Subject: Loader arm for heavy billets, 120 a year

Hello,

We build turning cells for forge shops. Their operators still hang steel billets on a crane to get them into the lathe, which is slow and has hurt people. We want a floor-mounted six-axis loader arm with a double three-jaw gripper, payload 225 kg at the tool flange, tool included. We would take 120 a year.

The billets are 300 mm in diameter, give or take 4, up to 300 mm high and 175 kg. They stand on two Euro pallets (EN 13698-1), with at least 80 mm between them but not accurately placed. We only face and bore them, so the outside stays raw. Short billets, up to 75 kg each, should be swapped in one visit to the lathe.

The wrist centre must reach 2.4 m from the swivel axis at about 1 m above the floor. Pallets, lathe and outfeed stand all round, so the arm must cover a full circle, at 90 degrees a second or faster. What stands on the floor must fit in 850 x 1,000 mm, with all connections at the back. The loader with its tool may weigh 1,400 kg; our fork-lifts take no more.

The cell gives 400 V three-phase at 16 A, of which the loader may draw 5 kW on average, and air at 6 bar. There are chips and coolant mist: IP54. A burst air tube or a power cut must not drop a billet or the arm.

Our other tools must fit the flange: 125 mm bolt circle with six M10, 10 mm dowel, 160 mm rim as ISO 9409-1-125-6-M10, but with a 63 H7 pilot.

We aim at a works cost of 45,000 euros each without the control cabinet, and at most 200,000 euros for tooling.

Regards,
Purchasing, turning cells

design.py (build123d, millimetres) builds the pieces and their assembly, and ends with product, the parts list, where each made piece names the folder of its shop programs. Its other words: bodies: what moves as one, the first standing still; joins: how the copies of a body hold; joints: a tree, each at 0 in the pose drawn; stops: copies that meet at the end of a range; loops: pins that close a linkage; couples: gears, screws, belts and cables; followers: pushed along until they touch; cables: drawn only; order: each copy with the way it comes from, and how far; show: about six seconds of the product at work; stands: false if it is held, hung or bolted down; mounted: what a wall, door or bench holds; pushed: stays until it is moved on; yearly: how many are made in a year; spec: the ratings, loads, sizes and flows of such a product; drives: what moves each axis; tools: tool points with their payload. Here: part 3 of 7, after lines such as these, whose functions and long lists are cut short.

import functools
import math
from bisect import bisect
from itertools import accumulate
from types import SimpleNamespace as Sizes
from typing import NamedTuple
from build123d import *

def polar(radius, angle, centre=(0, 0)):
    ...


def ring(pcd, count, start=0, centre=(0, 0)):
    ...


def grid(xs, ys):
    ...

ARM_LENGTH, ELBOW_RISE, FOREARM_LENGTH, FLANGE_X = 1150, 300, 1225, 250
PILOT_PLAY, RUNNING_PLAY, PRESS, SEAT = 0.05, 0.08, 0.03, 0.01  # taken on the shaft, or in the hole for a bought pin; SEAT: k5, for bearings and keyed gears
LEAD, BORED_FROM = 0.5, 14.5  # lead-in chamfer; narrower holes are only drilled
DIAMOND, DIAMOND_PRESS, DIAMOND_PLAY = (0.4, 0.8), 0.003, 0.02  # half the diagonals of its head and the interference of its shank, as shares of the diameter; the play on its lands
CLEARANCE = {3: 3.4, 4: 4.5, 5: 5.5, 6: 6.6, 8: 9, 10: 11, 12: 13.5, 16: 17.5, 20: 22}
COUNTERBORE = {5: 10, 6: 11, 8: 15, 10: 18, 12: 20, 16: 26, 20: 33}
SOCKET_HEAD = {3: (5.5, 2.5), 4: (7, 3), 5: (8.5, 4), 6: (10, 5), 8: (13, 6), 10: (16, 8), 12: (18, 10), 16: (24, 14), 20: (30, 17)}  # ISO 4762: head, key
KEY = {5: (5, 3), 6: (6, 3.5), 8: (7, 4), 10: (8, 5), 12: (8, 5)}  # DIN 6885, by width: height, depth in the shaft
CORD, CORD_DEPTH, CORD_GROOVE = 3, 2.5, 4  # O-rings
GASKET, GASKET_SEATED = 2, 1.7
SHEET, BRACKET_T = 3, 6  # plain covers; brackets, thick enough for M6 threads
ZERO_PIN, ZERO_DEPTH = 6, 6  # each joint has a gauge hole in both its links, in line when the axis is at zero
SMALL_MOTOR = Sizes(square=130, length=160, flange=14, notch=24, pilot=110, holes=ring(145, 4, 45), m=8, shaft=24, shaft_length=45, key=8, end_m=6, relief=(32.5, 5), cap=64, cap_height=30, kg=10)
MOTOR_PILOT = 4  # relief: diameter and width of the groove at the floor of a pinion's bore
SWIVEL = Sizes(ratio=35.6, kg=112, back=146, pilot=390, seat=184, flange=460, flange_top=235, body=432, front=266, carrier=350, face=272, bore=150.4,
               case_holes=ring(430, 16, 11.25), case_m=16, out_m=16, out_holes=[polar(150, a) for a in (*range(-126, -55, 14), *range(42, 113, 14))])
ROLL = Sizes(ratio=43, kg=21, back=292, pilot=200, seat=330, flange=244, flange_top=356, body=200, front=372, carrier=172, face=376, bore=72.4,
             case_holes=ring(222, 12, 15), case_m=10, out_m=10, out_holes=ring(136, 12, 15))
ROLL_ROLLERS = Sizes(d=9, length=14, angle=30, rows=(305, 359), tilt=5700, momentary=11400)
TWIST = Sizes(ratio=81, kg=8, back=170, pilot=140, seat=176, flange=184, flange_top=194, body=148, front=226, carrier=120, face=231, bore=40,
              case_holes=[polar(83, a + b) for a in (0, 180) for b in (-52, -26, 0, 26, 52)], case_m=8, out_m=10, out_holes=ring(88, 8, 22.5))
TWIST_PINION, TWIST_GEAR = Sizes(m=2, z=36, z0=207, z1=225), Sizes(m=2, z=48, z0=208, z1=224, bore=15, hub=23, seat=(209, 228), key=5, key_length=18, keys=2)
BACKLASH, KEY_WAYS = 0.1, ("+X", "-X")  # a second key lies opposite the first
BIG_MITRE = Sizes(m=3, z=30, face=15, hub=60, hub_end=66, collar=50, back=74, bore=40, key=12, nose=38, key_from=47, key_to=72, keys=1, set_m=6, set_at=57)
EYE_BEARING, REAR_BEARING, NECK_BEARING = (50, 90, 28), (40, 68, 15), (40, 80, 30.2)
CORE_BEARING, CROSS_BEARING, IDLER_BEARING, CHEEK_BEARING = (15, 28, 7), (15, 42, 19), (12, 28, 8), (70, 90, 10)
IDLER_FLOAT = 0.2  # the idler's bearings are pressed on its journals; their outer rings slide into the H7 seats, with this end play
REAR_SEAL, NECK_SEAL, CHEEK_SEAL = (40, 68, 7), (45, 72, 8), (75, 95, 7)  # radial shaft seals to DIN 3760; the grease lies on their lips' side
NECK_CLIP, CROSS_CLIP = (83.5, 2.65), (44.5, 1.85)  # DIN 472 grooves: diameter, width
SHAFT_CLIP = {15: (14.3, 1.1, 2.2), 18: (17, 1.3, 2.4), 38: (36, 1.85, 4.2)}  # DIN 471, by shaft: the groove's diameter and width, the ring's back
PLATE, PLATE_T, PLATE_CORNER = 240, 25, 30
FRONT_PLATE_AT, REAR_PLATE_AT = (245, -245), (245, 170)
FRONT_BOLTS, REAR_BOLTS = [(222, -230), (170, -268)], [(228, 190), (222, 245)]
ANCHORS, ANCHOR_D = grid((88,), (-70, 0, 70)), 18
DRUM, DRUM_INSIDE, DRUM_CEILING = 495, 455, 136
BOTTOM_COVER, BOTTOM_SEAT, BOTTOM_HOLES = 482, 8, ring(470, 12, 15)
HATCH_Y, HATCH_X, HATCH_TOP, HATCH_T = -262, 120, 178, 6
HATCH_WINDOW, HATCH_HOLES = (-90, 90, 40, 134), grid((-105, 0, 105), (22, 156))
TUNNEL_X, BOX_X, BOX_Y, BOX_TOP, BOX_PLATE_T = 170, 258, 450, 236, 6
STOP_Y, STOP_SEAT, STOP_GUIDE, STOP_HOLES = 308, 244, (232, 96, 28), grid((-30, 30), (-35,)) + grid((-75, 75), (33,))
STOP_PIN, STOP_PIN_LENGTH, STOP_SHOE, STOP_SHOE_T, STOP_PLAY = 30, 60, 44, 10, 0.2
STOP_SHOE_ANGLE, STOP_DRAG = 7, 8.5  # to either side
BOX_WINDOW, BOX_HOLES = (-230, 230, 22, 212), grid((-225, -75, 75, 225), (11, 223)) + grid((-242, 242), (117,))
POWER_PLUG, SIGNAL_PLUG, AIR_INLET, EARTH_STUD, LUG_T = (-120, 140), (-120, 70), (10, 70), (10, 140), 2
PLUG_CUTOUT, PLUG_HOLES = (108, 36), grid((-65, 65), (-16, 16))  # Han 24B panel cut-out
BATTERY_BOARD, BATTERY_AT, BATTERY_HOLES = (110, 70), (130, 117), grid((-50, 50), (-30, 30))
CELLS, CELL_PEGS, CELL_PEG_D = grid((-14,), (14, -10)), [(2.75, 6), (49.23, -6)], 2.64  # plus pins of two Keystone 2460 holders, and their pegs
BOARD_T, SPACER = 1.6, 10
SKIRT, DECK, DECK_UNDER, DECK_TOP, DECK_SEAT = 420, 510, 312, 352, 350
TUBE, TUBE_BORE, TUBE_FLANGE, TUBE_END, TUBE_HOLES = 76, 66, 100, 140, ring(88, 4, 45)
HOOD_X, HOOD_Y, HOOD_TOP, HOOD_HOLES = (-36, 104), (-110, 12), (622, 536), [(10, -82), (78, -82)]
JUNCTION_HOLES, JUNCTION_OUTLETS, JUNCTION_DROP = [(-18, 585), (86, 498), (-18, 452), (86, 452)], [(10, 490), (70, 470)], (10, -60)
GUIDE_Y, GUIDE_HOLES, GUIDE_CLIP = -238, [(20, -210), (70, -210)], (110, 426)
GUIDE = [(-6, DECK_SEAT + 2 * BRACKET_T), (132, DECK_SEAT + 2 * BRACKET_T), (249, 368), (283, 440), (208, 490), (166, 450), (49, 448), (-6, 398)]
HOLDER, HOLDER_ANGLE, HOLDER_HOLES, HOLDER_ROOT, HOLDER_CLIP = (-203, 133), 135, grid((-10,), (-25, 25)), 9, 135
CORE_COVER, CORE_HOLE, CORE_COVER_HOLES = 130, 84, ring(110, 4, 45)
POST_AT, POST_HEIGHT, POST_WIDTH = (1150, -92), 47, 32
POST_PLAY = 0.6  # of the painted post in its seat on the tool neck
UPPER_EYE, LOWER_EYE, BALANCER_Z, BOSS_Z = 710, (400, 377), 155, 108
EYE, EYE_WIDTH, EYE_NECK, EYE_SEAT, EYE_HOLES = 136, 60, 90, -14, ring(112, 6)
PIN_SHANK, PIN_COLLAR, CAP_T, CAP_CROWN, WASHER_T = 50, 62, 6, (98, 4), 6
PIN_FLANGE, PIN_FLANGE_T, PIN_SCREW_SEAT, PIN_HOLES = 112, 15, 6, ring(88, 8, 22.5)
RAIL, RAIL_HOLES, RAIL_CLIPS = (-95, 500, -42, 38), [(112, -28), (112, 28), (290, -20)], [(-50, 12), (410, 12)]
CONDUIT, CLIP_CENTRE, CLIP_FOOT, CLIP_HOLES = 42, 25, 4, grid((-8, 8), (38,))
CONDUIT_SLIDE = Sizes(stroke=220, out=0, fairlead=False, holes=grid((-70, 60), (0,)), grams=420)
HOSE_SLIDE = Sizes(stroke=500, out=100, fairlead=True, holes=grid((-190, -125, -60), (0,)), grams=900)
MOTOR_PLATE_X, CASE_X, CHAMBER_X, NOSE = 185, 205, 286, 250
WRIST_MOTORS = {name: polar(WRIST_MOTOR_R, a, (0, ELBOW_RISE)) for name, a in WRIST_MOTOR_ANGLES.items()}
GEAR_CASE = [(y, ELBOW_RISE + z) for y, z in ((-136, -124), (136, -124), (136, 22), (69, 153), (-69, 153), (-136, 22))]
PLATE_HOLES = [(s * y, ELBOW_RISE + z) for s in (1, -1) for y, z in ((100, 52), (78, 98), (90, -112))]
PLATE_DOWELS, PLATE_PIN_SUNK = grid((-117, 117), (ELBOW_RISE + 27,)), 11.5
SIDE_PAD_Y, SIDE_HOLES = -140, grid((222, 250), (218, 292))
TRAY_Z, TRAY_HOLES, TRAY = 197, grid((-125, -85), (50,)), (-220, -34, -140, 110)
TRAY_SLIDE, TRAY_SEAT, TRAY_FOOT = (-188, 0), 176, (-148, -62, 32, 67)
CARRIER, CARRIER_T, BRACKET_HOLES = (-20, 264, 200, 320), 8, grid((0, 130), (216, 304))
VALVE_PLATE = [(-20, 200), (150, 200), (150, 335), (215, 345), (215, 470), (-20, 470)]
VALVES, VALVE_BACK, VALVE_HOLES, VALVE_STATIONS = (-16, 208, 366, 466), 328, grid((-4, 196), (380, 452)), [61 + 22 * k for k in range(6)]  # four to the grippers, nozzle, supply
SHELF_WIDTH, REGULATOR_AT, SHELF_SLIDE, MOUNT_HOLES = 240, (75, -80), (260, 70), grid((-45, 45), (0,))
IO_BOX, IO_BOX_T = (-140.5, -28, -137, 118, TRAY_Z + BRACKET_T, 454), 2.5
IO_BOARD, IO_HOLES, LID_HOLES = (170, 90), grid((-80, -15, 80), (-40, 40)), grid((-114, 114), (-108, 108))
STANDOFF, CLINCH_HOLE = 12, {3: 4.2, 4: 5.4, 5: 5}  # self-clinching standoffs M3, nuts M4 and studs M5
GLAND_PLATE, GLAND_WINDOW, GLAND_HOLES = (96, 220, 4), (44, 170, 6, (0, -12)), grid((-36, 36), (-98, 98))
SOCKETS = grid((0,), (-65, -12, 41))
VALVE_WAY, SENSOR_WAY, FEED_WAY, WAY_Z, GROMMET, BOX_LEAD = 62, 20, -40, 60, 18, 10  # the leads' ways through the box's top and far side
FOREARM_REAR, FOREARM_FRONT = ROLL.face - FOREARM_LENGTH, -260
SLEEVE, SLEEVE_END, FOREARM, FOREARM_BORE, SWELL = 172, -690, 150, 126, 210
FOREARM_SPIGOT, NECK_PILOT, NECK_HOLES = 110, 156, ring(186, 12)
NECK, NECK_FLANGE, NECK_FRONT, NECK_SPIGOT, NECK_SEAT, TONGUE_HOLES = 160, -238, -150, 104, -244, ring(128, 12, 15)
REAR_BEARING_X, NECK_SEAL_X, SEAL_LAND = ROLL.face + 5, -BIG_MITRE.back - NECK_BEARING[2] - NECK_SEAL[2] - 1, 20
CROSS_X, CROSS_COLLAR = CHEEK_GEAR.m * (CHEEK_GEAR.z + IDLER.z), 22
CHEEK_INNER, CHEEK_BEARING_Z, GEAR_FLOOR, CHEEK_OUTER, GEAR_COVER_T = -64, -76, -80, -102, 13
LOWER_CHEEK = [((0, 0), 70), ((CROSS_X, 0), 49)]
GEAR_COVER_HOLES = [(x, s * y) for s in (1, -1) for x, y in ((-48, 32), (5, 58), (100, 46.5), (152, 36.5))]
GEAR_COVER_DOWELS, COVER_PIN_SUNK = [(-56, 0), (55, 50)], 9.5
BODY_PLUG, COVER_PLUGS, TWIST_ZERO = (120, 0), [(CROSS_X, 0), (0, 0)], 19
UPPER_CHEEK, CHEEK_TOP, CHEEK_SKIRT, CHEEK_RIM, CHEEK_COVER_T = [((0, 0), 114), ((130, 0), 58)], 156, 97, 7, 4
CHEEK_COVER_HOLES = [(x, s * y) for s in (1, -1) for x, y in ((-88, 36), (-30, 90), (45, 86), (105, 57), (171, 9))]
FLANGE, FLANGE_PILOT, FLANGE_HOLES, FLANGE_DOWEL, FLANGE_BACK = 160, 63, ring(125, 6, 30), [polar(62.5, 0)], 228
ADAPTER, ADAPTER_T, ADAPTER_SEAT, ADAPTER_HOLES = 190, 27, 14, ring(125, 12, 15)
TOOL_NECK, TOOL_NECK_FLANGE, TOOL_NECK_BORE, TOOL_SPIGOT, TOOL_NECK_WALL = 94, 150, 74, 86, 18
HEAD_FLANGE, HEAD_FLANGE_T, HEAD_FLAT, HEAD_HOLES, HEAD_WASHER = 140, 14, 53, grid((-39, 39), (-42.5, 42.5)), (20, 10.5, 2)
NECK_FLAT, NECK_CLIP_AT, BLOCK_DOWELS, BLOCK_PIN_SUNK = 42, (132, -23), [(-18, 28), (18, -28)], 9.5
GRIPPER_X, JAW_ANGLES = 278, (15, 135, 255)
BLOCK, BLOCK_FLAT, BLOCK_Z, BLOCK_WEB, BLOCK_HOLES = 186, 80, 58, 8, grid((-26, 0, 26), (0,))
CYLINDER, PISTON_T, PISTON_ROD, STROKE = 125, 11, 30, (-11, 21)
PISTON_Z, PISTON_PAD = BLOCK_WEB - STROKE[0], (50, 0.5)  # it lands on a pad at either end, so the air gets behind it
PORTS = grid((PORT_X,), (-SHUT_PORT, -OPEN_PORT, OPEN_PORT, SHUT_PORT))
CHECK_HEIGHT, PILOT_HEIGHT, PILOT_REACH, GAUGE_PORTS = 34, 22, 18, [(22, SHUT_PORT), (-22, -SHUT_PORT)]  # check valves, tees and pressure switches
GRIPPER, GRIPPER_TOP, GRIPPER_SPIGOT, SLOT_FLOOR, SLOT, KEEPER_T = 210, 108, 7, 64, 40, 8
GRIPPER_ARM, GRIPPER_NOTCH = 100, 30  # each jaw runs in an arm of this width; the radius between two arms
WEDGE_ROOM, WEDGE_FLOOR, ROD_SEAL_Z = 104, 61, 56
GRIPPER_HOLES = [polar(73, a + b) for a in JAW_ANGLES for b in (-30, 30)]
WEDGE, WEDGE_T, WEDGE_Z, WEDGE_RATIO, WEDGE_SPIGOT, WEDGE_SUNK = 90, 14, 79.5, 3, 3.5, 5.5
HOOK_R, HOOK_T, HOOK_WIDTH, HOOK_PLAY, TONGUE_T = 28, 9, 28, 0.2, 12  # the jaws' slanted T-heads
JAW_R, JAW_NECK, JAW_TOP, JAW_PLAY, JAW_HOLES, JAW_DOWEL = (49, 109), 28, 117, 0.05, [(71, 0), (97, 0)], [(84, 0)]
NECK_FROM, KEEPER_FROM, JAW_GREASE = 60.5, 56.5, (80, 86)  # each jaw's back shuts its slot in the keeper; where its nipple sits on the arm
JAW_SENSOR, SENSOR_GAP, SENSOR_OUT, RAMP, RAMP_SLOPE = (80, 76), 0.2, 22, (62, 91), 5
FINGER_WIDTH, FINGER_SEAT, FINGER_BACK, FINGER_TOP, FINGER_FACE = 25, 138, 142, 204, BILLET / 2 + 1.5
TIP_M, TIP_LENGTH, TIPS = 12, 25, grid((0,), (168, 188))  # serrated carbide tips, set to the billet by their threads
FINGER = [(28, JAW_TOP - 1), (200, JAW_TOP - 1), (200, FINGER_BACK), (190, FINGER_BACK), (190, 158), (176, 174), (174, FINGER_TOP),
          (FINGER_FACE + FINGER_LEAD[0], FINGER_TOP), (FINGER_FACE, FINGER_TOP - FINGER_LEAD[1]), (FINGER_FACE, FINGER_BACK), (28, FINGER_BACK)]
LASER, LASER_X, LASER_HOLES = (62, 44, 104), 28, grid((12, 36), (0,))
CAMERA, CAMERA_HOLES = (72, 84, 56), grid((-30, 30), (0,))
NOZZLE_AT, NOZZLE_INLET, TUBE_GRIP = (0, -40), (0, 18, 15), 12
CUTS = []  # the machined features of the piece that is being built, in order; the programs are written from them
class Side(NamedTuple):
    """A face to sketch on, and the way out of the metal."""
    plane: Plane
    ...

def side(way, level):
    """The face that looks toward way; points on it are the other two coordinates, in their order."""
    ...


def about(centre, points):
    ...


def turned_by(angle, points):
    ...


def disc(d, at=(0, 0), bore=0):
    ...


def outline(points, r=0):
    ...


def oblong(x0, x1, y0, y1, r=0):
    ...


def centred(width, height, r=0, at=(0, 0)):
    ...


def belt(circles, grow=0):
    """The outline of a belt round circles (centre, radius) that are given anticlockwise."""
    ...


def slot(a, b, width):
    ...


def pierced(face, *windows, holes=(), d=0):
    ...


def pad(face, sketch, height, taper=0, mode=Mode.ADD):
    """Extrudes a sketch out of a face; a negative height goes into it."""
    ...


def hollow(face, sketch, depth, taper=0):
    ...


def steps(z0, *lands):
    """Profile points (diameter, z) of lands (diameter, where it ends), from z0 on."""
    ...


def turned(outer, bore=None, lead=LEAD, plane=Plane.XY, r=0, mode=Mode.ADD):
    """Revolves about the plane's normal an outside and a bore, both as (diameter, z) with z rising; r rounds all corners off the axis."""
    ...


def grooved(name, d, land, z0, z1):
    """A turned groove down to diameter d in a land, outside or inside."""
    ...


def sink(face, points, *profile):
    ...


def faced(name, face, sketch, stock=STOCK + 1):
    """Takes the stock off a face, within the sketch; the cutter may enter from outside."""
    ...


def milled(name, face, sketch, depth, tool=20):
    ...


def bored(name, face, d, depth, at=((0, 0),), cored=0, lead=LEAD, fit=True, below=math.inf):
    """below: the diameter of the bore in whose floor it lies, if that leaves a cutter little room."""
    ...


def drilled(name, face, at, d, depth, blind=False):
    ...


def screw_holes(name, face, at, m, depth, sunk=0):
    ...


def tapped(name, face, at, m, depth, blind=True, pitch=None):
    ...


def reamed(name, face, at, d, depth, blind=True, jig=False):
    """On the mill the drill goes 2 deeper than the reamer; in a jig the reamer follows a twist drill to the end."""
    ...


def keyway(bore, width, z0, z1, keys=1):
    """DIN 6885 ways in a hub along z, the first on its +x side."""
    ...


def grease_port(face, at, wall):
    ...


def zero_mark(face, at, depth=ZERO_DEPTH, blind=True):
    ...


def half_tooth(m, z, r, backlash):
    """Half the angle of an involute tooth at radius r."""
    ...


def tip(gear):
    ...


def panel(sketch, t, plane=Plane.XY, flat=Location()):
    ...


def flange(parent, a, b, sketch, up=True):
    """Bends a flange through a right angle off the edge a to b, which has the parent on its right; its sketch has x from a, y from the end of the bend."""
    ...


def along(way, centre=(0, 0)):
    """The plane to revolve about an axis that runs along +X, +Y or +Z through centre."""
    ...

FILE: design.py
def make_wrist_neck():
    back, nose = FOREARM_FRONT - 6, -BIG_MITRE.hub_end - 1
    shoulder = -BIG_MITRE.back - NECK_BEARING[2]
    with BuildPart() as neck:
        turned(steps(back, (NECK_PILOT - 2 * RUNNING_PLAY, FOREARM_FRONT), (SWELL, NECK_FLANGE), (NECK, NECK_FRONT), (NECK_SPIGOT - PILOT_PLAY, NECK_FRONT + 28), (NECK_SPIGOT - 10, nose)),
               steps(back, (100, NECK_FRONT - 14), (NECK_SEAL[1] - 6, NECK_SEAL_X), (NECK_SEAL[1], shoulder), (NECK_BEARING[1], nose)), lead=1)
        grooved("circlip", NECK_CLIP[0], NECK_BEARING[1], -BIG_MITRE.back, NECK_CLIP[1] - BIG_MITRE.back)
        screw_holes("wrist base screws", side("-Z", back), TONGUE_HOLES, 10, NECK_FRONT - back, sunk=NECK_SEAT - back)
        screw_holes("forearm screws", side("-Z", FOREARM_FRONT), NECK_HOLES, 10, NECK_FLANGE - FOREARM_FRONT)
    return neck.part


def make_tool_flange():
    with BuildPart() as plate:
        turned(steps(FLANGE_BACK, (FLANGE, FLANGE_X)), steps(FLANGE_BACK, (TWIST.carrier, TWIST.face), (30, FLANGE_X - 7), (FLANGE_PILOT, FLANGE_X)))
        face = side("+Z", FLANGE_X)
        screw_holes("reducer 6 screws", face, TWIST.out_holes, TWIST.out_m, FLANGE_X - TWIST.face, sunk=11)
        tapped("tool screws", face, FLANGE_HOLES, 10, FLANGE_X - FLANGE_BACK, blind=False)
        reamed("tool dowel", face, FLANGE_DOWEL, 10, 11)
        zero_mark(side("+X", FLANGE / 2), (TWIST_ZERO, (FLANGE_BACK + FLANGE_X) / 2), ZERO_DEPTH + 2)
    return plate.part


def make_cable_tube():
    with BuildPart() as tube:
        turned(steps(TUBE_END, (TUBE - PILOT_PLAY, DECK_SEAT), (TUBE_FLANGE, DECK_SEAT + 6)), steps(TUBE_END, (TUBE_BORE, DECK_SEAT + 6)), lead=1)
        for z in tube_seals():
            grooved("O-ring", TUBE - 2 * CORD_DEPTH, TUBE, z - CORD_GROOVE / 2, z + CORD_GROOVE / 2)
        screw_holes("screws", side("+Z", DECK_SEAT + 6), TUBE_HOLES, 5, 6)
    return tube.part


def tube_seals():
    return (SWIVEL.back + 12, DECK_SEAT - 14)


def eye_journal_end():
    return EYE_SEAT + EYE_BEARING[2] - 0.5


def make_balancer_pin():
    """z from the balancer's middle plane.."""
    boss = BOSS_Z - BALANCER_Z
    with BuildPart() as pin:
        turned(steps(boss - PIN_SHANK, (PIN_SHANK - PILOT_PLAY, boss), (PIN_FLANGE, boss + PIN_FLANGE_T), (PIN_COLLAR, EYE_SEAT), (EYE_BEARING[0] + SEAT, eye_journal_end())), lead=1)
        screw_holes("flange screws", side("+Z", boss + PIN_FLANGE_T), PIN_HOLES, 8, PIN_FLANGE_T, sunk=PIN_FLANGE_T - PIN_SCREW_SEAT)
        tapped("end screw", side("+Z", eye_journal_end()), [(0, 0)], 12, 22)
    return pin.part


def make_pin_washer():
    with BuildPart() as washer:
        turned(steps(0, (EYE_BEARING[0] + 10, WASHER_T)), steps(0, (CLEARANCE[12], WASHER_T)))
    return washer.part


def make_eye_cap():
    race, top = EYE_SEAT + EYE_BEARING[2], EYE_WIDTH / 2
    crown = top + CAP_T + CAP_CROWN[1]
    with BuildPart() as cap:
        turned(steps(race, (EYE_BEARING[1] - 0.1, top), (EYE - 6, top + CAP_T), (CAP_CROWN[0], crown)), steps(race, (80, top + 4), (0, crown)), lead=1)
        screw_holes("screws", side("+Z", top + CAP_T), EYE_HOLES, 6, CAP_T)
    return cap.part


def block(top, sketch, depth):
    """The body of a piece that is milled from plate or bar."""
    pad(top, sketch, -depth)
    CUTS.append(Sizes(kind="outline", name="outline", face=top, sketch=sketch, depth=depth))


def standing_pin(name, face, d, height):
    """A round pin on a face, left standing when the block is milled down round it."""
    pad(face, disc(d), height)
    CUTS.append(Sizes(kind="pin", name=name, face=face.sunk(-height), d=d, depth=height))


def make_motor_plate():
    motors, rear = list(WRIST_MOTORS.values()), side("-X", MOTOR_PLATE_X)
    with BuildPart() as plate:
        block(rear, outline(GEAR_CASE, 20), CASE_X - MOTOR_PLATE_X)
        bored("motor pilots", rear, SMALL_MOTOR.pilot, MOTOR_PILOT + 2, motors)
        bored("pinion holes", rear.sunk(MOTOR_PILOT + 2), tip(TWIST_PINION) + 4, CASE_X - MOTOR_PLATE_X - MOTOR_PILOT - 2, motors, lead=0, fit=False)
        tapped("motor screws", rear, [p for at in motors for p in about(at, SMALL_MOTOR.holes)], SMALL_MOTOR.m, CASE_X - MOTOR_PLATE_X, blind=False)
        screw_holes("housing screws", rear, PLATE_HOLES, 8, CASE_X - MOTOR_PLATE_X, sunk=9)
        reamed("dowels", side("+X", CASE_X), PLATE_DOWELS, 8, 13, jig=True)
    return plate.part


def make_gear_cover():
    inner, idler = side("+Z", CHEEK_OUTER), [(CROSS_X / 2, 0)]
    with BuildPart() as cover:
        block(inner, belt(LOWER_CHEEK), GEAR_COVER_T)
        bored("idler bearing", inner, IDLER_BEARING[1], IDLER_BEARING[2] + IDLER_FLOAT, idler)
        bored("idler relief", inner.sunk(IDLER_BEARING[2] + IDLER_FLOAT), 22, 1, idler, lead=0, fit=False)
        reamed("dowels", inner, GEAR_COVER_DOWELS, 6, 7)
        screw_holes("screws", inner, GEAR_COVER_HOLES, 5, GEAR_COVER_T)
        for at in COVER_PLUGS:
            grease_port(inner, at, GEAR_COVER_T)
    return cover.part


def make_tray_spacer():
    top = side("+Z", TRAY_Z)
    with BuildPart() as post:
        block(top, oblong(*TRAY_FOOT, 5), TRAY_Z - TRAY_SEAT)
        screw_holes("screws", top, TRAY_HOLES, 8, TRAY_Z - TRAY_SEAT)
    return post.part


def make_clamp_post():
    top = side("+Z", POST_HEIGHT)
    with BuildPart() as post:
        block(top, oblong(-POST_WIDTH / 2, POST_WIDTH / 2, 14, 50, 5), POST_HEIGHT)
        screw_holes("screws", top, CLIP_HOLES, 6, POST_HEIGHT)
    return post.part


def stop_arc(angle, width):
    """A slot about axis 1, which lies toward -y."""
    with BuildSketch() as sketch:
        with BuildLine() as path:
            CenterArc((0, -STOP_Y), STOP_Y, 90 - angle, 2 * angle)
        SlotArc(path.wire(), width)
    return sketch.face()


def make_stop_guide():
    length, width, height = STOP_GUIDE
    top = side("+Z", height)
    with BuildPart() as guide:
        block(top, centred(length, width, 8), height)
        milled("slot", top, stop_arc(STOP_DRAG, STOP_PIN + STOP_PLAY), height - STOP_SHOE_T + 1)
        screw_holes("screws", top, STOP_HOLES, 12, height, sunk=13)
        milled("shoe room", side("-Z", 0), stop_arc(STOP_DRAG + STOP_SHOE_ANGLE + 0.5, STOP_SHOE + STOP_PLAY), STOP_SHOE_T + STOP_PLAY)
    return guide.part


def make_drag_stop():
    shoe = side("+Z", STOP_SHOE_T)
    with BuildPart() as stop:
        standing_pin("the pin", shoe, STOP_PIN, STOP_PIN_LENGTH - STOP_SHOE_T)
        block(shoe, stop_arc(STOP_SHOE_ANGLE, STOP_SHOE), STOP_SHOE_T)
    return stop.part


# ================================================================ tool
def make_tool_adapter():
    with BuildPart() as adapter:
        turned(steps(-5, (FLANGE_PILOT - PILOT_PLAY, 0), (ADAPTER, ADAPTER_T)), steps(-5, (50, ADAPTER_T - 5), (TOOL_SPIGOT, ADAPTER_T)), lead=1)
        face = side("+Z", ADAPTER_T)
        screw_holes("flange screws", face, FLANGE_HOLES, 10, ADAPTER_T, sunk=ADAPTER_T - ADAPTER_SEAT)
        tapped("neck screws", face, ADAPTER_HOLES, 8, 19)
        reamed("dowel", face, FLANGE_DOWEL, 10, ADAPTER_T, blind=False)
    return adapter.part


def make_tool_neck():
    end = GRIPPER_X - BLOCK_FLAT
    with BuildPart() as neck:
        turned(steps(ADAPTER_T - 4, (TOOL_SPIGOT - PILOT_PLAY, ADAPTER_T), (TOOL_NECK_FLANGE, ADAPTER_T + 14), (TOOL_NECK, end - HEAD_FLANGE_T), (HEAD_FLANGE, end)),
               steps(ADAPTER_T - 4, (TOOL_NECK_BORE, end - TOOL_NECK_WALL), (0, end)), lead=1)
        screw_holes("adapter screws", side("-Z", ADAPTER_T), ADAPTER_HOLES, 8, 14)
        screw_holes("block screws", side("+Z", end), BLOCK_HOLES, 12, TOOL_NECK_WALL)
        screw_holes("flange screws", side("+Z", end), HEAD_HOLES, 10, HEAD_FLANGE_T)
        for s in (1, -1):  # room for the gripper bodies
            milled("flat", side("+Z", end), centred(HEAD_FLANGE - 16, 28, 10.5, (0, s * (HEAD_FLAT + 14))), HEAD_FLANGE_T + 0.5)
        reamed("block dowels", side("+Z", end), BLOCK_DOWELS, 10, 11)
        flat, (x, z) = side("+X", NECK_FLAT), NECK_CLIP_AT
        milled("hose clip seat", flat.sunk(NECK_FLAT - TOOL_NECK / 2), centred(TOOL_NECK, POST_WIDTH + POST_PLAY, at=(0, x)), TOOL_NECK / 2 - NECK_FLAT)
        tapped("hose clip screws", flat, [(z + across, x + along) for along, across in CLIP_HOLES], 6, 11, blind=False)
    return neck.part


def make_centre_block():
    """Holds the cylinders of both grippers."""
    chord = math.sqrt((BLOCK / 2) ** 2 - BLOCK_FLAT ** 2) + 3
    with BuildPart() as centre:
        turned(steps(-BLOCK_Z, (BLOCK, BLOCK_Z)), steps(-BLOCK_Z, (CYLINDER, -BLOCK_WEB), (0, BLOCK_WEB), (CYLINDER, BLOCK_Z)), lead=1)
        flats = {way: side(way, BLOCK_FLAT if way[0] == "+" else -BLOCK_FLAT) for way in ("-X", "+X", "-Y")}
        for face in flats.values():
            faced("flat", face, centred(2 * chord, 2 * BLOCK_Z + 4), BLOCK / 2 - BLOCK_FLAT + 1)
        tapped("upper gripper screws", side("+Z", BLOCK_Z), GRIPPER_HOLES, 10, 24)
        tapped("lower gripper screws", side("-Z", -BLOCK_Z), [(x, -y) for x, y in GRIPPER_HOLES], 10, 24)
        tapped("neck screws", flats["-X"], BLOCK_HOLES, 12, 25)
        tapped("neck flange screws", flats["-X"], HEAD_HOLES, 10, 17)
        reamed("neck dowels", flats["-X"], BLOCK_DOWELS, 10, 10)
        tapped("camera screws", flats["+X"], CAMERA_HOLES, 6, 12)
        tapped("nozzle", flats["+X"], [NOZZLE_AT], 8, 8)
        tapped("pressure switches", flats["+X"], GAUGE_PORTS, 9.728, 8, pitch=0.907)  # G1/8
        drilled("gauge ways", flats["+X"].sunk(8), GAUGE_PORTS, 3, 18)
        tapped("laser screws", flats["-Y"], LASER_HOLES, 6, 12)
        tapped("air ports", flats["-Y"], PORTS, 9.728, 8, pitch=0.907)  # G1/8
        drilled("air ways", flats["-Y"].sunk(8), PORTS, 3, 21, blind=True)
    return centre.part


def jaw_room(width, inner, r=8):
    return [Rot(Z=a) * oblong(inner, GRIPPER / 2 + 12, -width / 2, width / 2, r) for a in JAW_ANGLES]


def arm_notches():
    """What is cut away between a gripper's three arms."""
    root = ((GRIPPER_ARM / 2 + GRIPPER_NOTCH) / math.sin(math.radians(60)), 0)
    return [Rot(Z=a + 60) * belt([(at, GRIPPER_NOTCH) for at in (root, polar(GRIPPER_ARM / 2, -60, root), polar(GRIPPER_ARM / 2, 60, root))]) for a in JAW_ANGLES]


def arm_side(angle, way):
    """A flank of the gripper's arm at that angle; points on it are a radius and a height."""
    flank = side(way, GRIPPER_ARM / 2 if way == "+Y" else -GRIPPER_ARM / 2)
    return Side(Plane(Rot(Z=angle) * flank.plane.location), flank.out.rotate(Axis.Z, angle))


def make_gripper_body():
    spigot, wall = BLOCK_Z - GRIPPER_SPIGOT, (GRIPPER_ARM - SLOT) / 2
    with BuildPart() as body:
        turned(steps(spigot, (CYLINDER - PILOT_PLAY, BLOCK_Z), (GRIPPER, GRIPPER_TOP)), steps(spigot, (PISTON_ROD, WEDGE_FLOOR), (WEDGE_ROOM, GRIPPER_TOP)))
        middle = spigot + GRIPPER_SPIGOT / 2
        grooved("cylinder seal", CYLINDER - 2 * CORD_DEPTH, CYLINDER, middle - CORD_GROOVE / 2, middle + CORD_GROOVE / 2)
        grooved("rod seal", PISTON_ROD + 2 * CORD_DEPTH, PISTON_ROD, ROD_SEAL_Z - CORD_GROOVE / 2, ROD_SEAL_Z + CORD_GROOVE / 2)
        top = side("+Z", GRIPPER_TOP)
        for sketch in arm_notches():
            milled("notch", top, sketch, GRIPPER_TOP - SLOT_FLOOR)
        for sketch in jaw_room(SLOT, 30):
            milled("jaw slot", top, sketch, GRIPPER_TOP - SLOT_FLOOR, tool=16)
        screw_holes("screws", top, GRIPPER_HOLES, 10, GRIPPER_TOP - BLOCK_Z)
        for angle in JAW_ANGLES:
            tapped("grease nipple", arm_side(angle, "+Y"), [JAW_GREASE], 6, 8)
            drilled("grease way", arm_side(angle, "+Y").sunk(8), [JAW_GREASE], 4, wall - 8)
        tapped("jaw sensor", arm_side(JAW_ANGLES[-1], "-Y"), [JAW_SENSOR], 12, wall, blind=False, pitch=1)
    return body.part

def make_jaw_keeper():
    with BuildPart() as keeper:
        panel(pierced(disc(GRIPPER), *arm_notches(), *jaw_room(JAW_NECK + 0.6, KEEPER_FROM, 1), holes=GRIPPER_HOLES, d=CLEARANCE[10]), KEEPER_T)
    return keeper.part


def make_piston():
    top, (land, proud) = WEDGE_Z - WEDGE_T / 2, PISTON_PAD
    with BuildPart() as piston:
        turned(steps(PISTON_Z, (land, PISTON_Z + proud), (CYLINDER - 0.2, PISTON_Z + PISTON_T - proud), (land, PISTON_Z + PISTON_T),
                     (PISTON_ROD - RUNNING_PLAY, top), (20 - PILOT_PLAY, top + WEDGE_SPIGOT)), lead=1)
        middle = PISTON_Z + PISTON_T / 2
        grooved("O-ring", CYLINDER - 2 * CORD_DEPTH, CYLINDER, middle - CORD_GROOVE / 2, middle + CORD_GROOVE / 2)
        tapped("wedge screw", side("+Z", top + WEDGE_SPIGOT), [(0, 0)], 10, 22)
    return piston.part


def hook(z, across=0):
    """A point (x, z) of a jaw's slanted T-head; across: from its middle, square to the slope."""
    return (HOOK_R - (z - WEDGE_Z) / WEDGE_RATIO + across * math.hypot(1, 1 / WEDGE_RATIO), z)


def make_wedge():
    """A disc on the piston's rod with three slanted T-slots."""
    low, high, down = WEDGE_Z - WEDGE_T / 2, WEDGE_Z + WEDGE_T / 2, Vector(1, 0, -WEDGE_RATIO).normalized()
    x, z = hook(low - 6)
    with BuildPart() as wedge:
        turned(steps(low, (WEDGE, high)), steps(low, (20, low + WEDGE_SPIGOT + 0.5), (CLEARANCE[10], high - WEDGE_SUNK), (COUNTERBORE[10], high)))
        for a in (0, 120, 240):
            slant = Side(Plane(Rot(Z=a) * Plane((x, 0, z), x_dir=(WEDGE_RATIO, 0, 1), z_dir=down).location), down.rotate(Axis.Z, a))
            milled("tongue slot", slant, oblong(-HOOK_T / 2, 28, -TONGUE_T / 2 - HOOK_PLAY, TONGUE_T / 2 + HOOK_PLAY, 4.5), WEDGE_T + 10, tool=8)
            milled("hook slot", slant, slot((0, -HOOK_WIDTH / 2), (0, HOOK_WIDTH / 2), HOOK_T + HOOK_PLAY), WEDGE_T + 10, tool=8)
    return wedge.part


def make_base_jaw(stock=0):
    """stock: what is left on the sliding faces for grinding."""
    low, high, (inner, outer) = SLOT_FLOOR + JAW_PLAY - stock, GRIPPER_TOP - JAW_PLAY + stock, JAW_R
    nose, width, ends = 13, SLOT - RUNNING_PLAY + 2 * stock, (SLOT_FLOOR - 10, GRIPPER_TOP + 10)
    front, back = ([hook(z, s * HOOK_T / 2) for z in ends] for s in (-1, 1))
    with BuildPart() as jaw:
        top = side("+Z", JAW_TOP)
        block(top, oblong(nose, outer, -width / 2, width / 2, 1 + 2 * stock), JAW_TOP - low)
        for s in (1, -1):
            milled("shoulder", top, oblong(nose - 12, outer + 12, *sorted((s * JAW_NECK / 2, s * (JAW_NECK / 2 + 20)))), JAW_TOP - high, tool=16)
        milled("back", top, oblong(nose - 12, NECK_FROM, -32, 32), JAW_TOP - high, tool=16)
        milled("hook top", side("+Z", high), oblong(nose - 12, inner, -32, 32), high - GRIPPER_TOP + 0.5, tool=16)
        tapped("finger screws", top, JAW_HOLES, 10, 21)
        reamed("finger dowel", top, JAW_DOWEL, 8, 8.5)  # it stays above the hardened part
        ramp = [(x, (RAMP[1] - x) / RAMP_SLOPE - (SLOT - RUNNING_PLAY) / 2) for x in (RAMP[0], RAMP[1] + 20)]
        milled("sensor ramp", side("-Z", low), outline([*ramp, (ramp[1][0], -SLOT), (ramp[0][0], -SLOT)], 5.5), JAW_SENSOR[1] + 9 - low, tool=10)
        for way, s in (("+Y", 1), ("-Y", -1)):  # the T-head
            flank = side(way, s * width / 2)
            milled("hook flank", flank, oblong(nose - 12, inner, *ends), (width - HOOK_WIDTH) / 2, tool=16)
            milled("hook face", flank.sunk((width - HOOK_WIDTH) / 2), outline([back[0], (inner, ends[0]), (inner, ends[1]), back[1]]), (HOOK_WIDTH - TONGUE_T) / 2, tool=10)
            milled("hook front", flank.sunk((width - HOOK_WIDTH) / 2), outline([(nose - 22, ends[0]), *front, (nose - 22, ends[1])]), HOOK_WIDTH / 2 + 0.5, tool=16)
    return jaw.part


def make_finger():
    under = side("-Z", JAW_TOP)
    with BuildPart() as finger:
        panel(outline(FINGER, 2), FINGER_WIDTH, Plane.XZ.offset(-FINGER_WIDTH / 2))
        faced("seat", under, oblong(FINGER[0][0] - 2, FINGER[1][0] + 2, -FINGER_WIDTH / 2 - 2, FINGER_WIDTH / 2 + 2), 2)
        reamed("dowel", under, JAW_DOWEL, 8, 9)
        screw_holes("screws", side("+Z", FINGER_BACK), JAW_HOLES, 10, FINGER_BACK - JAW_TOP, sunk=FINGER_BACK - FINGER_SEAT)
        tapped("tips", side("-X", FINGER_FACE), TIPS, TIP_M, 36, blind=False)
    return finger.part


# ================================================================ plate and sheet pieces
def floor_plate(at, bolts, corner):
    half, c = PLATE / 2, PLATE_CORNER
    with BuildPart() as plate:
        shape = [(-half, -half), (half, -half), (half, half - c), (half - c, half), (-half, half)]
        top = panel(outline([(x, corner * y) for x, y in shape], 8), PLATE_T).top
        tapped("foot bolts", top, about((-at[0], -at[1]), bolts), 20, PLATE_T, blind=False)
        drilled("anchors", top, ANCHORS, ANCHOR_D, PLATE_T)
    return plate.part


def make_front_floor_plate():
    return floor_plate(FRONT_PLATE_AT, FRONT_BOLTS, -1)


def make_rear_floor_plate():
    return floor_plate(REAR_PLATE_AT, REAR_BOLTS, 1)


def flat_piece(sketch, t, holes=(), m=6, windows=()):
    with BuildPart() as piece:
        panel(pierced(sketch, *windows, holes=holes, d=CLEARANCE[m]), t)
    return piece.part


def hatch_outline():
    return oblong(-HATCH_X, HATCH_X, 6, HATCH_TOP - 4, 18)


def box_outline():
    return oblong(4 - BOX_X, BOX_X - 4, 2, BOX_TOP - 3, 8)


def make_hatch():
    return flat_piece(hatch_outline(), HATCH_T, HATCH_HOLES)


def make_hatch_gasket():
    return flat_piece(hatch_outline(), GASKET, HATCH_HOLES, windows=[oblong(*HATCH_WINDOW, 15)])


def make_bottom_cover():
    return flat_piece(disc(BOTTOM_COVER), SHEET, BOTTOM_HOLES, 5)


def make_bottom_gasket():
    return flat_piece(disc(BOTTOM_COVER), GASKET, BOTTOM_HOLES, 5, [disc(DRUM_INSIDE)])


def make_connector_gasket():
    return flat_piece(box_outline(), GASKET, BOX_HOLES, windows=[oblong(*BOX_WINDOW, 15)])


def make_connector_plate():
    with BuildPart() as plate:
        cutouts = [centred(*PLUG_CUTOUT, 3, at) for at in (POWER_PLUG, SIGNAL_PLUG)]
        top = panel(pierced(box_outline(), *cutouts, holes=BOX_HOLES, d=CLEARANCE[6]), BOX_PLATE_T).top
        tapped("plug screws", top, about(POWER_PLUG, PLUG_HOLES) + about(SIGNAL_PLUG, PLUG_HOLES), 4, BOX_PLATE_T, blind=False)
        tapped("board spacers", top, about(BATTERY_AT, BATTERY_HOLES), 3, BOX_PLATE_T, blind=False)
        tapped("air inlet", top, [AIR_INLET], 16, BOX_PLATE_T, blind=False, pitch=1.5)
        tapped("earth screw", top, [EARTH_STUD], 6, BOX_PLATE_T, blind=False)
    return plate.part


def make_core_cover():
    return flat_piece(disc(CORE_COVER), SHEET, CORE_COVER_HOLES, 5)


def make_cheek_cover():
    return flat_piece(belt(UPPER_CHEEK, -CHEEK_RIM - 0.5), CHEEK_COVER_T, CHEEK_COVER_HOLES, 5)


def make_junction_hood():
    """Its side wall lies in the turret's x and z; the flanges reach toward the axis."""
    (x0, x1), (rear, front), bend = HOOD_X, HOOD_TOP, 2 * BRACKET_T
    foot, depth = DECK_SEAT + bend, HOOD_Y[1] - HOOD_Y[0] - bend
    slope = math.dist((x0, rear), (x1, front))
    lean = lambda s: (x0 + (x1 - x0) * s / slope, rear + (front - rear) * s / slope)
    with BuildPart() as hood:
        wall = panel(pierced(outline([(x0, foot), (x1, foot), (x1, front), (x0, rear)]), holes=JUNCTION_HOLES, d=6), BRACKET_T)
        flange(wall, lean(6), lean(slope - 6), oblong(0, slope - 12, 0, depth), up=False)
        flange(wall, (x1, front - 4), (x1, foot + 60), oblong(0, front - foot - 64, 0, depth), up=False)
        flange(wall, (x0, foot + 80), (x0, rear - 70), oblong(0, rear - foot - 150, 0, 30), up=False)
        holes = [(x1 - 10 - x, y - HOOD_Y[0] - bend) for x, y in HOOD_HOLES]
        flange(wall, (x1 - 10, foot), (x0 + 30, foot), pierced(oblong(0, x1 - x0 - 40, 0, 30), holes=holes, d=CLEARANCE[8]), up=False)
    return hood.part


def make_conduit_guide():
    (x0, foot), reach = GUIDE[0], 100
    with BuildPart() as guide:
        wall = panel(outline([*GUIDE[1:], GUIDE[0]]), BRACKET_T)
        holes = [(x0 + reach - x, y - GUIDE_Y - 2 * BRACKET_T) for x, y in GUIDE_HOLES]
        flange(wall, (x0 + reach, foot), (x0, foot), pierced(oblong(0, reach, 0, 32), holes=holes, d=CLEARANCE[8]), up=False)
        tapped("clip screws", wall.top, about(GUIDE_CLIP, [(x, -y) for x, y in CLIP_HOLES]), 6, BRACKET_T, blind=False)
    return guide.part


def make_conduit_holder():
    half, clip = 34, HOLDER_CLIP - 2 * BRACKET_T
    with BuildPart() as holder:
        foot = panel(pierced(oblong(-24, HOLDER_ROOT, -half, half), holes=HOLDER_HOLES, d=CLEARANCE[8]), BRACKET_T)
        wall = flange(foot, (HOLDER_ROOT, half), (HOLDER_ROOT, -half), outline([(0, 0), (2 * half, 0), (2 * half, 16), (half + 18, 38), (half + 18, clip + 6), (half - 18, clip + 6), (half - 18, 38), (0, 16)]))
        tapped("clip screws", wall.top, [(half + x, clip - y) for x, y in CLIP_HOLES], 6, BRACKET_T, blind=False)
    return holder.part


def rail_clip_holes():
    return [p for at in RAIL_CLIPS for p in about(at, turned_by(180, CLIP_HOLES))]


def make_conduit_rail():
    with BuildPart() as rail:
        top = panel(pierced(oblong(*RAIL, 4), holes=RAIL_HOLES, d=CLEARANCE[6]), BRACKET_T).top
        tapped("clip screws", top, rail_clip_holes(), 6, BRACKET_T, blind=False)
    return rail.part


def make_valve_carrier():
    with BuildPart() as carrier:
        top = panel(pierced(oblong(*CARRIER, 8), centred(70, 50, 10, (65, 260)), holes=SIDE_HOLES, d=CLEARANCE[8]), CARRIER_T).top
        tapped("bracket screws", top, BRACKET_HOLES, 8, CARRIER_T, blind=False)
    return carrier.part


def make_valve_bracket():
    """Its wall lies in the elbow's x and z; the shelf reaches over the wrist motors."""
    (x1, edge), (x0, _) = VALVE_PLATE[4:]
    with BuildPart() as bracket:
        window = outline([(40, 262), (92, 236), (100, 286)], 5)
        wall = panel(pierced(outline(VALVE_PLATE), window, holes=BRACKET_HOLES, d=CLEARANCE[8]), BRACKET_T)
        shelf = flange(wall, (x0, edge), (x1, edge), oblong(0, x1 - x0, 0, SHELF_WIDTH), up=False)
        tapped("valve screws", wall.top, VALVE_HOLES, 5, BRACKET_T, blind=False)
        mounts = about(REGULATOR_AT, MOUNT_HOLES) + about(SHELF_SLIDE, HOSE_SLIDE.holes)
        tapped("shelf screws", shelf.top, [(x - x0, y - SIDE_PAD_Y + CARRIER_T - BRACKET_T) for x, y in mounts], 6, BRACKET_T, blind=False)
    return bracket.part


def make_box_tray():
    x0, x1, y0, y1 = TRAY
    width = y1 - y0
    with BuildPart() as tray:
        floor = panel(pierced(oblong(x0, x1, y0, y1), holes=TRAY_HOLES, d=CLEARANCE[8]), BRACKET_T)
        flange(floor, (x0, y0), (x0, y1), outline([(0, 0), (width, 0), (width, 40), (width - 35, 80), (35, 80), (0, 40)]))
        tapped("slide screws", floor.top, about(TRAY_SLIDE, turned_by(-90, CONDUIT_SLIDE.holes)), 6, BRACKET_T, blind=False)
    return tray.part


def box_size():
    x0, x1, y0, y1, z0, z1 = IO_BOX
    return y1 - y0, z1 - z0, x1 - x0


def make_io_box():
    """A channel, open toward the back; its x runs toward the near side, its y up, its z backward. Top and bottom are welded into it all round."""
    width, height, depth = box_size()
    corner = 2 * IO_BOX_T
    x, y, wall = width / 2 - corner, height / 2, depth - corner
    on_near = lambda gx, gy: (y - gy, depth / 2 - corner + gx)
    with BuildPart() as box:
        floor = panel(pierced(centred(2 * x, height), *[disc(CLINCH_HOLE[3], at) for at in IO_HOLES], holes=LID_HOLES, d=CLINCH_HOLE[5]), IO_BOX_T)
        flange(floor, (-x, -y), (-x, y), pierced(oblong(0, height, 0, wall), disc(GROMMET, (y + FEED_WAY, WAY_Z - corner))))
        across, high, r, at = GLAND_WINDOW
        flange(floor, (x, y), (x, -y), pierced(oblong(0, height, 0, wall), centred(high, across, r, on_near(*at)), holes=[on_near(*p) for p in GLAND_HOLES], d=CLINCH_HOLE[4]))
    return box.part


def box_end():
    """The channel's inside, in its x and z."""
    width, _, depth = box_size()
    end = oblong(IO_BOX_T - width / 2, width / 2 - IO_BOX_T, IO_BOX_T, depth)
    return end.fillet_2d(IO_BOX_T, end.vertices().group_by(Axis.Y)[0])


def make_io_top():
    return flat_piece(box_end(), IO_BOX_T, windows=[disc(GROMMET, (x, WAY_Z)) for x in (VALVE_WAY, SENSOR_WAY)])


def make_io_bottom():
    return flat_piece(box_end(), IO_BOX_T, [((IO_BOX[2] + IO_BOX[3]) / 2 - y, IO_BOX[1] - x) for x, y in TRAY_HOLES], 8)


def make_io_lid():
    return flat_piece(centred(*box_size()[:2], 4), IO_BOX_T, LID_HOLES, 5)


def make_lid_gasket():
    width, height, _ = box_size()
    return flat_piece(centred(width, height, 4), GASKET, LID_HOLES, 5, [centred(width - 56, height - 56, 10)])


def make_gland_plate():
    with BuildPart() as plate:
        top = panel(pierced(centred(*GLAND_PLATE), holes=GLAND_HOLES, d=CLEARANCE[4]), BRACKET_T).top
        tapped("sockets", top, SOCKETS, 20, BRACKET_T, blind=False, pitch=1.5)
    return plate.part


def make_gland_gasket():
    return flat_piece(centred(*GLAND_PLATE), GASKET, GLAND_HOLES, 4, [centred(*GLAND_WINDOW)])


def circuit_board(size, holes, *pegs):
    with BuildPart() as board:
        extrude(pierced(centred(*size), *pegs, holes=holes, d=3.2), BOARD_T)
    return board.part


def make_battery_board():
    return circuit_board(BATTERY_BOARD, BATTERY_HOLES, *[disc(CELL_PEG_D, peg) for at in CELLS for peg in about(at, CELL_PEGS)])


def make_io_board():
    return circuit_board(IO_BOARD, IO_HOLES)


# ================================================================ bought parts
def plain_holes(face, at, d, depth):
    sink(face, at, (d, 0), (d, -depth))


def hexagon(af, at=(0, 0)):
    return outline(ring(af / math.cos(math.radians(30)), 6, centre=at))


@functools.cache
def round_part(*profile, bore=0, lead=LEAD):
    with BuildPart() as part:
        turned(list(profile), steps(profile[0][1], (bore, profile[-1][1])), lead)
    return part.part


@functools.cache
def screw(size):
    """ISO 4762, or ISO 7380 if the size ends in 'button'."""
    m, length = map(int, size.split()[0][1:].split("x"))
    head, key = SOCKET_HEAD[m]
    crown = [(head, 0), (head, 0.9 * m), (head - 0.2 * m, m)]
    if size.endswith("button"):
        head, key = {5: (9.5, 3), 6: (10.5, 4), 10: (17.5, 6)}[m]
        crown = [(head, 0), (head, 0.08 * m), (0.9 * head, 0.22 * m), (0.7 * m + 0.3, 0.55 * m)]
    with BuildPart() as part:
        turned([(m - 1.2, -length), (m, 0.6 - length), (m, 0), *crown], lead=0)
        hollow(side("+Z", crown[-1][1]), hexagon(key), 0.55 * crown[-1][1])
    return part.part


def dowel(d, length):
    return round_part(*steps(0, (d, length)), lead=d / 10)


def diamond_pin(d, length, sunk):
    """Round where it is pressed into its hole; beyond that relieved to two lands, which lie on y."""
    shank, (narrow, wide) = sunk - LEAD, (share * d for share in DIAMOND)
    with BuildPart() as pin:
        turned(steps(0, (d * (1 + DIAMOND_PRESS), shank), (d - DIAMOND_PLAY, length)), lead=d / 10)
        hollow(side("+Z", length), pierced(disc(2 * d), outline([(narrow, 0), (0, wide), (-narrow, 0), (0, -wide)])), length - shank)
    return pin.part


def washer(d, bore, t):
    return round_part(*steps(0, (d, t)), bore=bore, lead=0)


@functools.cache
def o_ring(bore):
    with BuildPart() as part:
        Torus((bore + CORD) / 2, CORD / 2)
    return part.part


def key_shape(shaft, width, z0, z1, keys=1):
    for way, sign in zip(KEY_WAYS[:keys], (1, -1)):
        pad(side(way, sign * (shaft / 2 - KEY[width][1])), slot((0, z0 + width / 2), (0, z1 - width / 2), width), KEY[width][0])


@functools.cache
def key(width, length):
    """DIN 6885 A, lying on x = 0 from z = 0 on."""
    with BuildPart() as part:
        key_shape(2 * KEY[width][1], width, 0, length)
    return part.part


@functools.cache
def circlip(groove, width):
    """DIN 472."""
    with BuildPart() as part:
        extrude(pierced(disc(groove), disc(groove * 0.82), oblong(0, groove, -3, 3)), width - 0.1)
    return part.part


@functools.cache
def shaft_clip(d):
    """DIN 471, lying under z = 0."""
    groove, width, back = SHAFT_CLIP[d]
    with BuildPart() as part:
        extrude(pierced(disc(groove + 1.6 * back, (-0.2 * back, 0)), disc(groove), oblong(0, d, -1.5, 1.5)), 0.1 - width)
    return part.part


@functools.cache
def grub(m, length, point=0.6):
    """A headless screw under z = 0, with a hexagon socket."""
    with BuildPart() as part:
        turned([(m - 2 * point, -length), (m, point - length), (m, 0)], lead=0)
        hollow(side("+Z", 0), hexagon(m / 2), 0.39 * min(length, m))
    return part.part


@functools.cache
def bearing(d, outside, width):
    """Inner ring, outer ring and the caged balls that run in their grooves, on z = 0."""
    wall, lead, low, high = (outside - d) / 2, min(LEAD, width / 16), 0.25 * width, 0.75 * width
    inner, outer, groove = d + 0.6 * wall, outside - 0.6 * wall, 0.2 * wall
    with BuildPart() as small:
        turned(steps(0, (inner, low), (inner - groove, high), (inner, width)), steps(0, (d, width)), lead)
    with BuildPart() as large:
        turned(steps(0, (outside, width)), steps(0, (outer, low), (outer + groove, high), (outer, width)), lead)
    return Sizes(inner=small.part, outer=large.part, balls=round_part(*steps(low + 0.03, (outer + groove - 0.06, high - 0.03)), bore=inner - groove + 0.06, lead=0))


def shaft_seal(d, outside, width):
    """DIN 3760 with its back on z = 0 and its lip toward +z; drawn free, so the lip reaches into its shaft and the rim into its seat."""
    r, rim = d / 2, outside / 2 + 0.15
    section = [(r + 1, 0), (rim - 0.5, 0), (rim, 1), (rim, width), (rim - 2, width), (rim - 2, 2), (r + 3, 2), (r + 2.4, width - 1), (r + 0.6, width - 1), (r - 0.4, width - 2.2), (r + 1, 1.5)]
    with BuildPart() as seal:
        revolve(Plane.XZ * outline(section), Axis.Z)
    return seal.part


def mitre_gear(g):
    """A straight mitre gear with its apex at the origin, its hub toward -z, a tooth and its keyway along +x.."""
    r, half = g.m * g.z / 2, math.sqrt(0.5)
    cone, virtual = r / half, g.z / half
    inner = 1 - g.face / cone
    at = lambda high, scale: ((r + high * half) * scale, (high * half - r) * scale)
    profile = [at(-1.6 * g.m, 1), at(g.m, 1), at(g.m, inner), at(-1.6 * g.m, inner)]
    flank = [polar(cone + high * g.m, 180 / virtual - half_tooth(g.m, virtual, cone + high * g.m, 2 * BACKLASH)) for high in (-1.25, -0.5, 0.3, 1.3)]
    gap = [(x - cone, y) for x, y in flank] + [(x - cone, -y) for x, y in flank[::-1]]
    ends = [Wire.make_polygon([(at(high, scale)[0], y * scale, at(high, scale)[1]) for high, y in gap]) for scale in (1.05, inner - 0.05)]
    with BuildPart() as gear:
        outer = [*steps(-g.back, (g.collar, -g.hub_end), (g.hub, profile[0][1])), *[(2 * x, z) for x, z in profile]]
        turned(outer, [(g.bore, -g.back), (g.bore, profile[3][1])], lead=0.3)
        with PolarLocations(0, g.z, 180 / g.z):
            add(Solid.make_loft(ends, ruled=True), mode=Mode.SUBTRACT)
        keyway(g.bore, g.key, -g.back, -g.nose + 3, g.keys)
        plain_holes(side("+X", g.hub / 2), [(0, -g.set_at)], g.set_m, g.hub / 2)
    return gear.part


def servo(motor, plug_on_side):
    """An AC servo motor, flange on z = 0 and shaft toward -z: its frame, winding, rotor, bearings, brake, encoder and plug."""
    s, length, shaft = motor.square, motor.length, motor.shaft
    room, drum, race, pack = round(0.8 * s), round(0.52 * s), shaft + 22, (0.2 * length, 0.66 * length)
    parts = Sizes()
    with BuildPart() as frame:
        pad(side("+Z", 0), centred(s, s, 10), motor.flange)
        notches = [centred(2 * motor.notch, 2 * motor.notch, 14, at) for at in grid((-s / 2, s / 2), (-s / 2, s / 2))]
        pad(side("+Z", motor.flange), pierced(centred(s, s), *notches), length - motor.flange)
        chamfer(frame.faces().sort_by(Axis.Z)[-1].edges(), 3)
        turned(steps(-MOTOR_PILOT, (motor.pilot - PILOT_PLAY, 0)))
        turned(steps(-MOTOR_PILOT, (shaft + 0.4, 4), (race, 18), (room, length - 18), (race, length - 4), (shaft + 0.4, length)), lead=0, mode=Mode.SUBTRACT)
        plain_holes(side("+Z", motor.flange), motor.holes, CLEARANCE[motor.m], motor.flange)
    with BuildPart() as rotor:
        turned(steps(-motor.shaft_length, (shaft, pack[0]), (drum, pack[1]), (shaft, pack[1] + 8), (room - 14, pack[1] + 12), (shaft, length - 2), (12, length + 10), (motor.cap - 26, length + 12)))
        key_shape(shaft, motor.key, 5 - motor.shaft_length, -15)
        plain_holes(side("-Z", -motor.shaft_length), [(0, 0)], motor.end_m, 2.5 * motor.end_m)
    with BuildPart() as encoder:
        turned([*steps(length, (motor.cap, length + 0.45 * motor.cap_height)), (0.8 * motor.cap, length + 0.45 * motor.cap_height), (0.74 * motor.cap, length + motor.cap_height)],
               steps(length, (motor.cap - 22, length + 13), (0, length + motor.cap_height)), lead=2)
    with BuildPart() as plug:
        if plug_on_side:
            turned(steps(s / 2, (46, s / 2 + 16), (40, s / 2 + 52), (28, s / 2 + 62), (40, s / 2 + 90), (22, s / 2 + 108)), lead=2, plane=along("+X", (0, length - 62)))
        else:
            turned(steps(length, (22, length + 22)), lead=2, plane=along("+Z", (s / 2 - 17, 0)))
    parts.frame, parts.rotor, parts.encoder, parts.plug = frame.part, rotor.part, encoder.part, plug.part
    parts.winding = round_part(*steps(pack[0] - 6, (room, pack[1] + 4)), bore=drum + 1.2)
    parts.brake = round_part(*steps(pack[1] + 12.3, (room, length - 18)), bore=shaft + 6)
    parts.balls = round_part(*steps(0, (race - 0.06, 13.8)), bore=shaft + 0.06, lead=0)
    parts.ball_seats = (4.1, length - 17.9)
    return parts


def main_race(unit):
    return min(20, (min(unit.pilot, unit.body) - unit.carrier) // 2)


def main_bearing(unit, play=0):
    """One of a reducer's two main bearings, about z = 0: the room that its balls or rollers sweep."""
    if unit is not ROLL:
        return round_part(*steps(-7, (unit.carrier + main_race(unit), 7)), bore=unit.carrier, lead=1)
    with BuildPart() as row:
        revolve(Plane.XZ * Pos(unit.carrier / 2, 0) * Rot(Z=ROLL_ROLLERS.angle) * centred(ROLL_ROLLERS.d + play, ROLL_ROLLERS.length + play), Axis.Z)
    return row.part
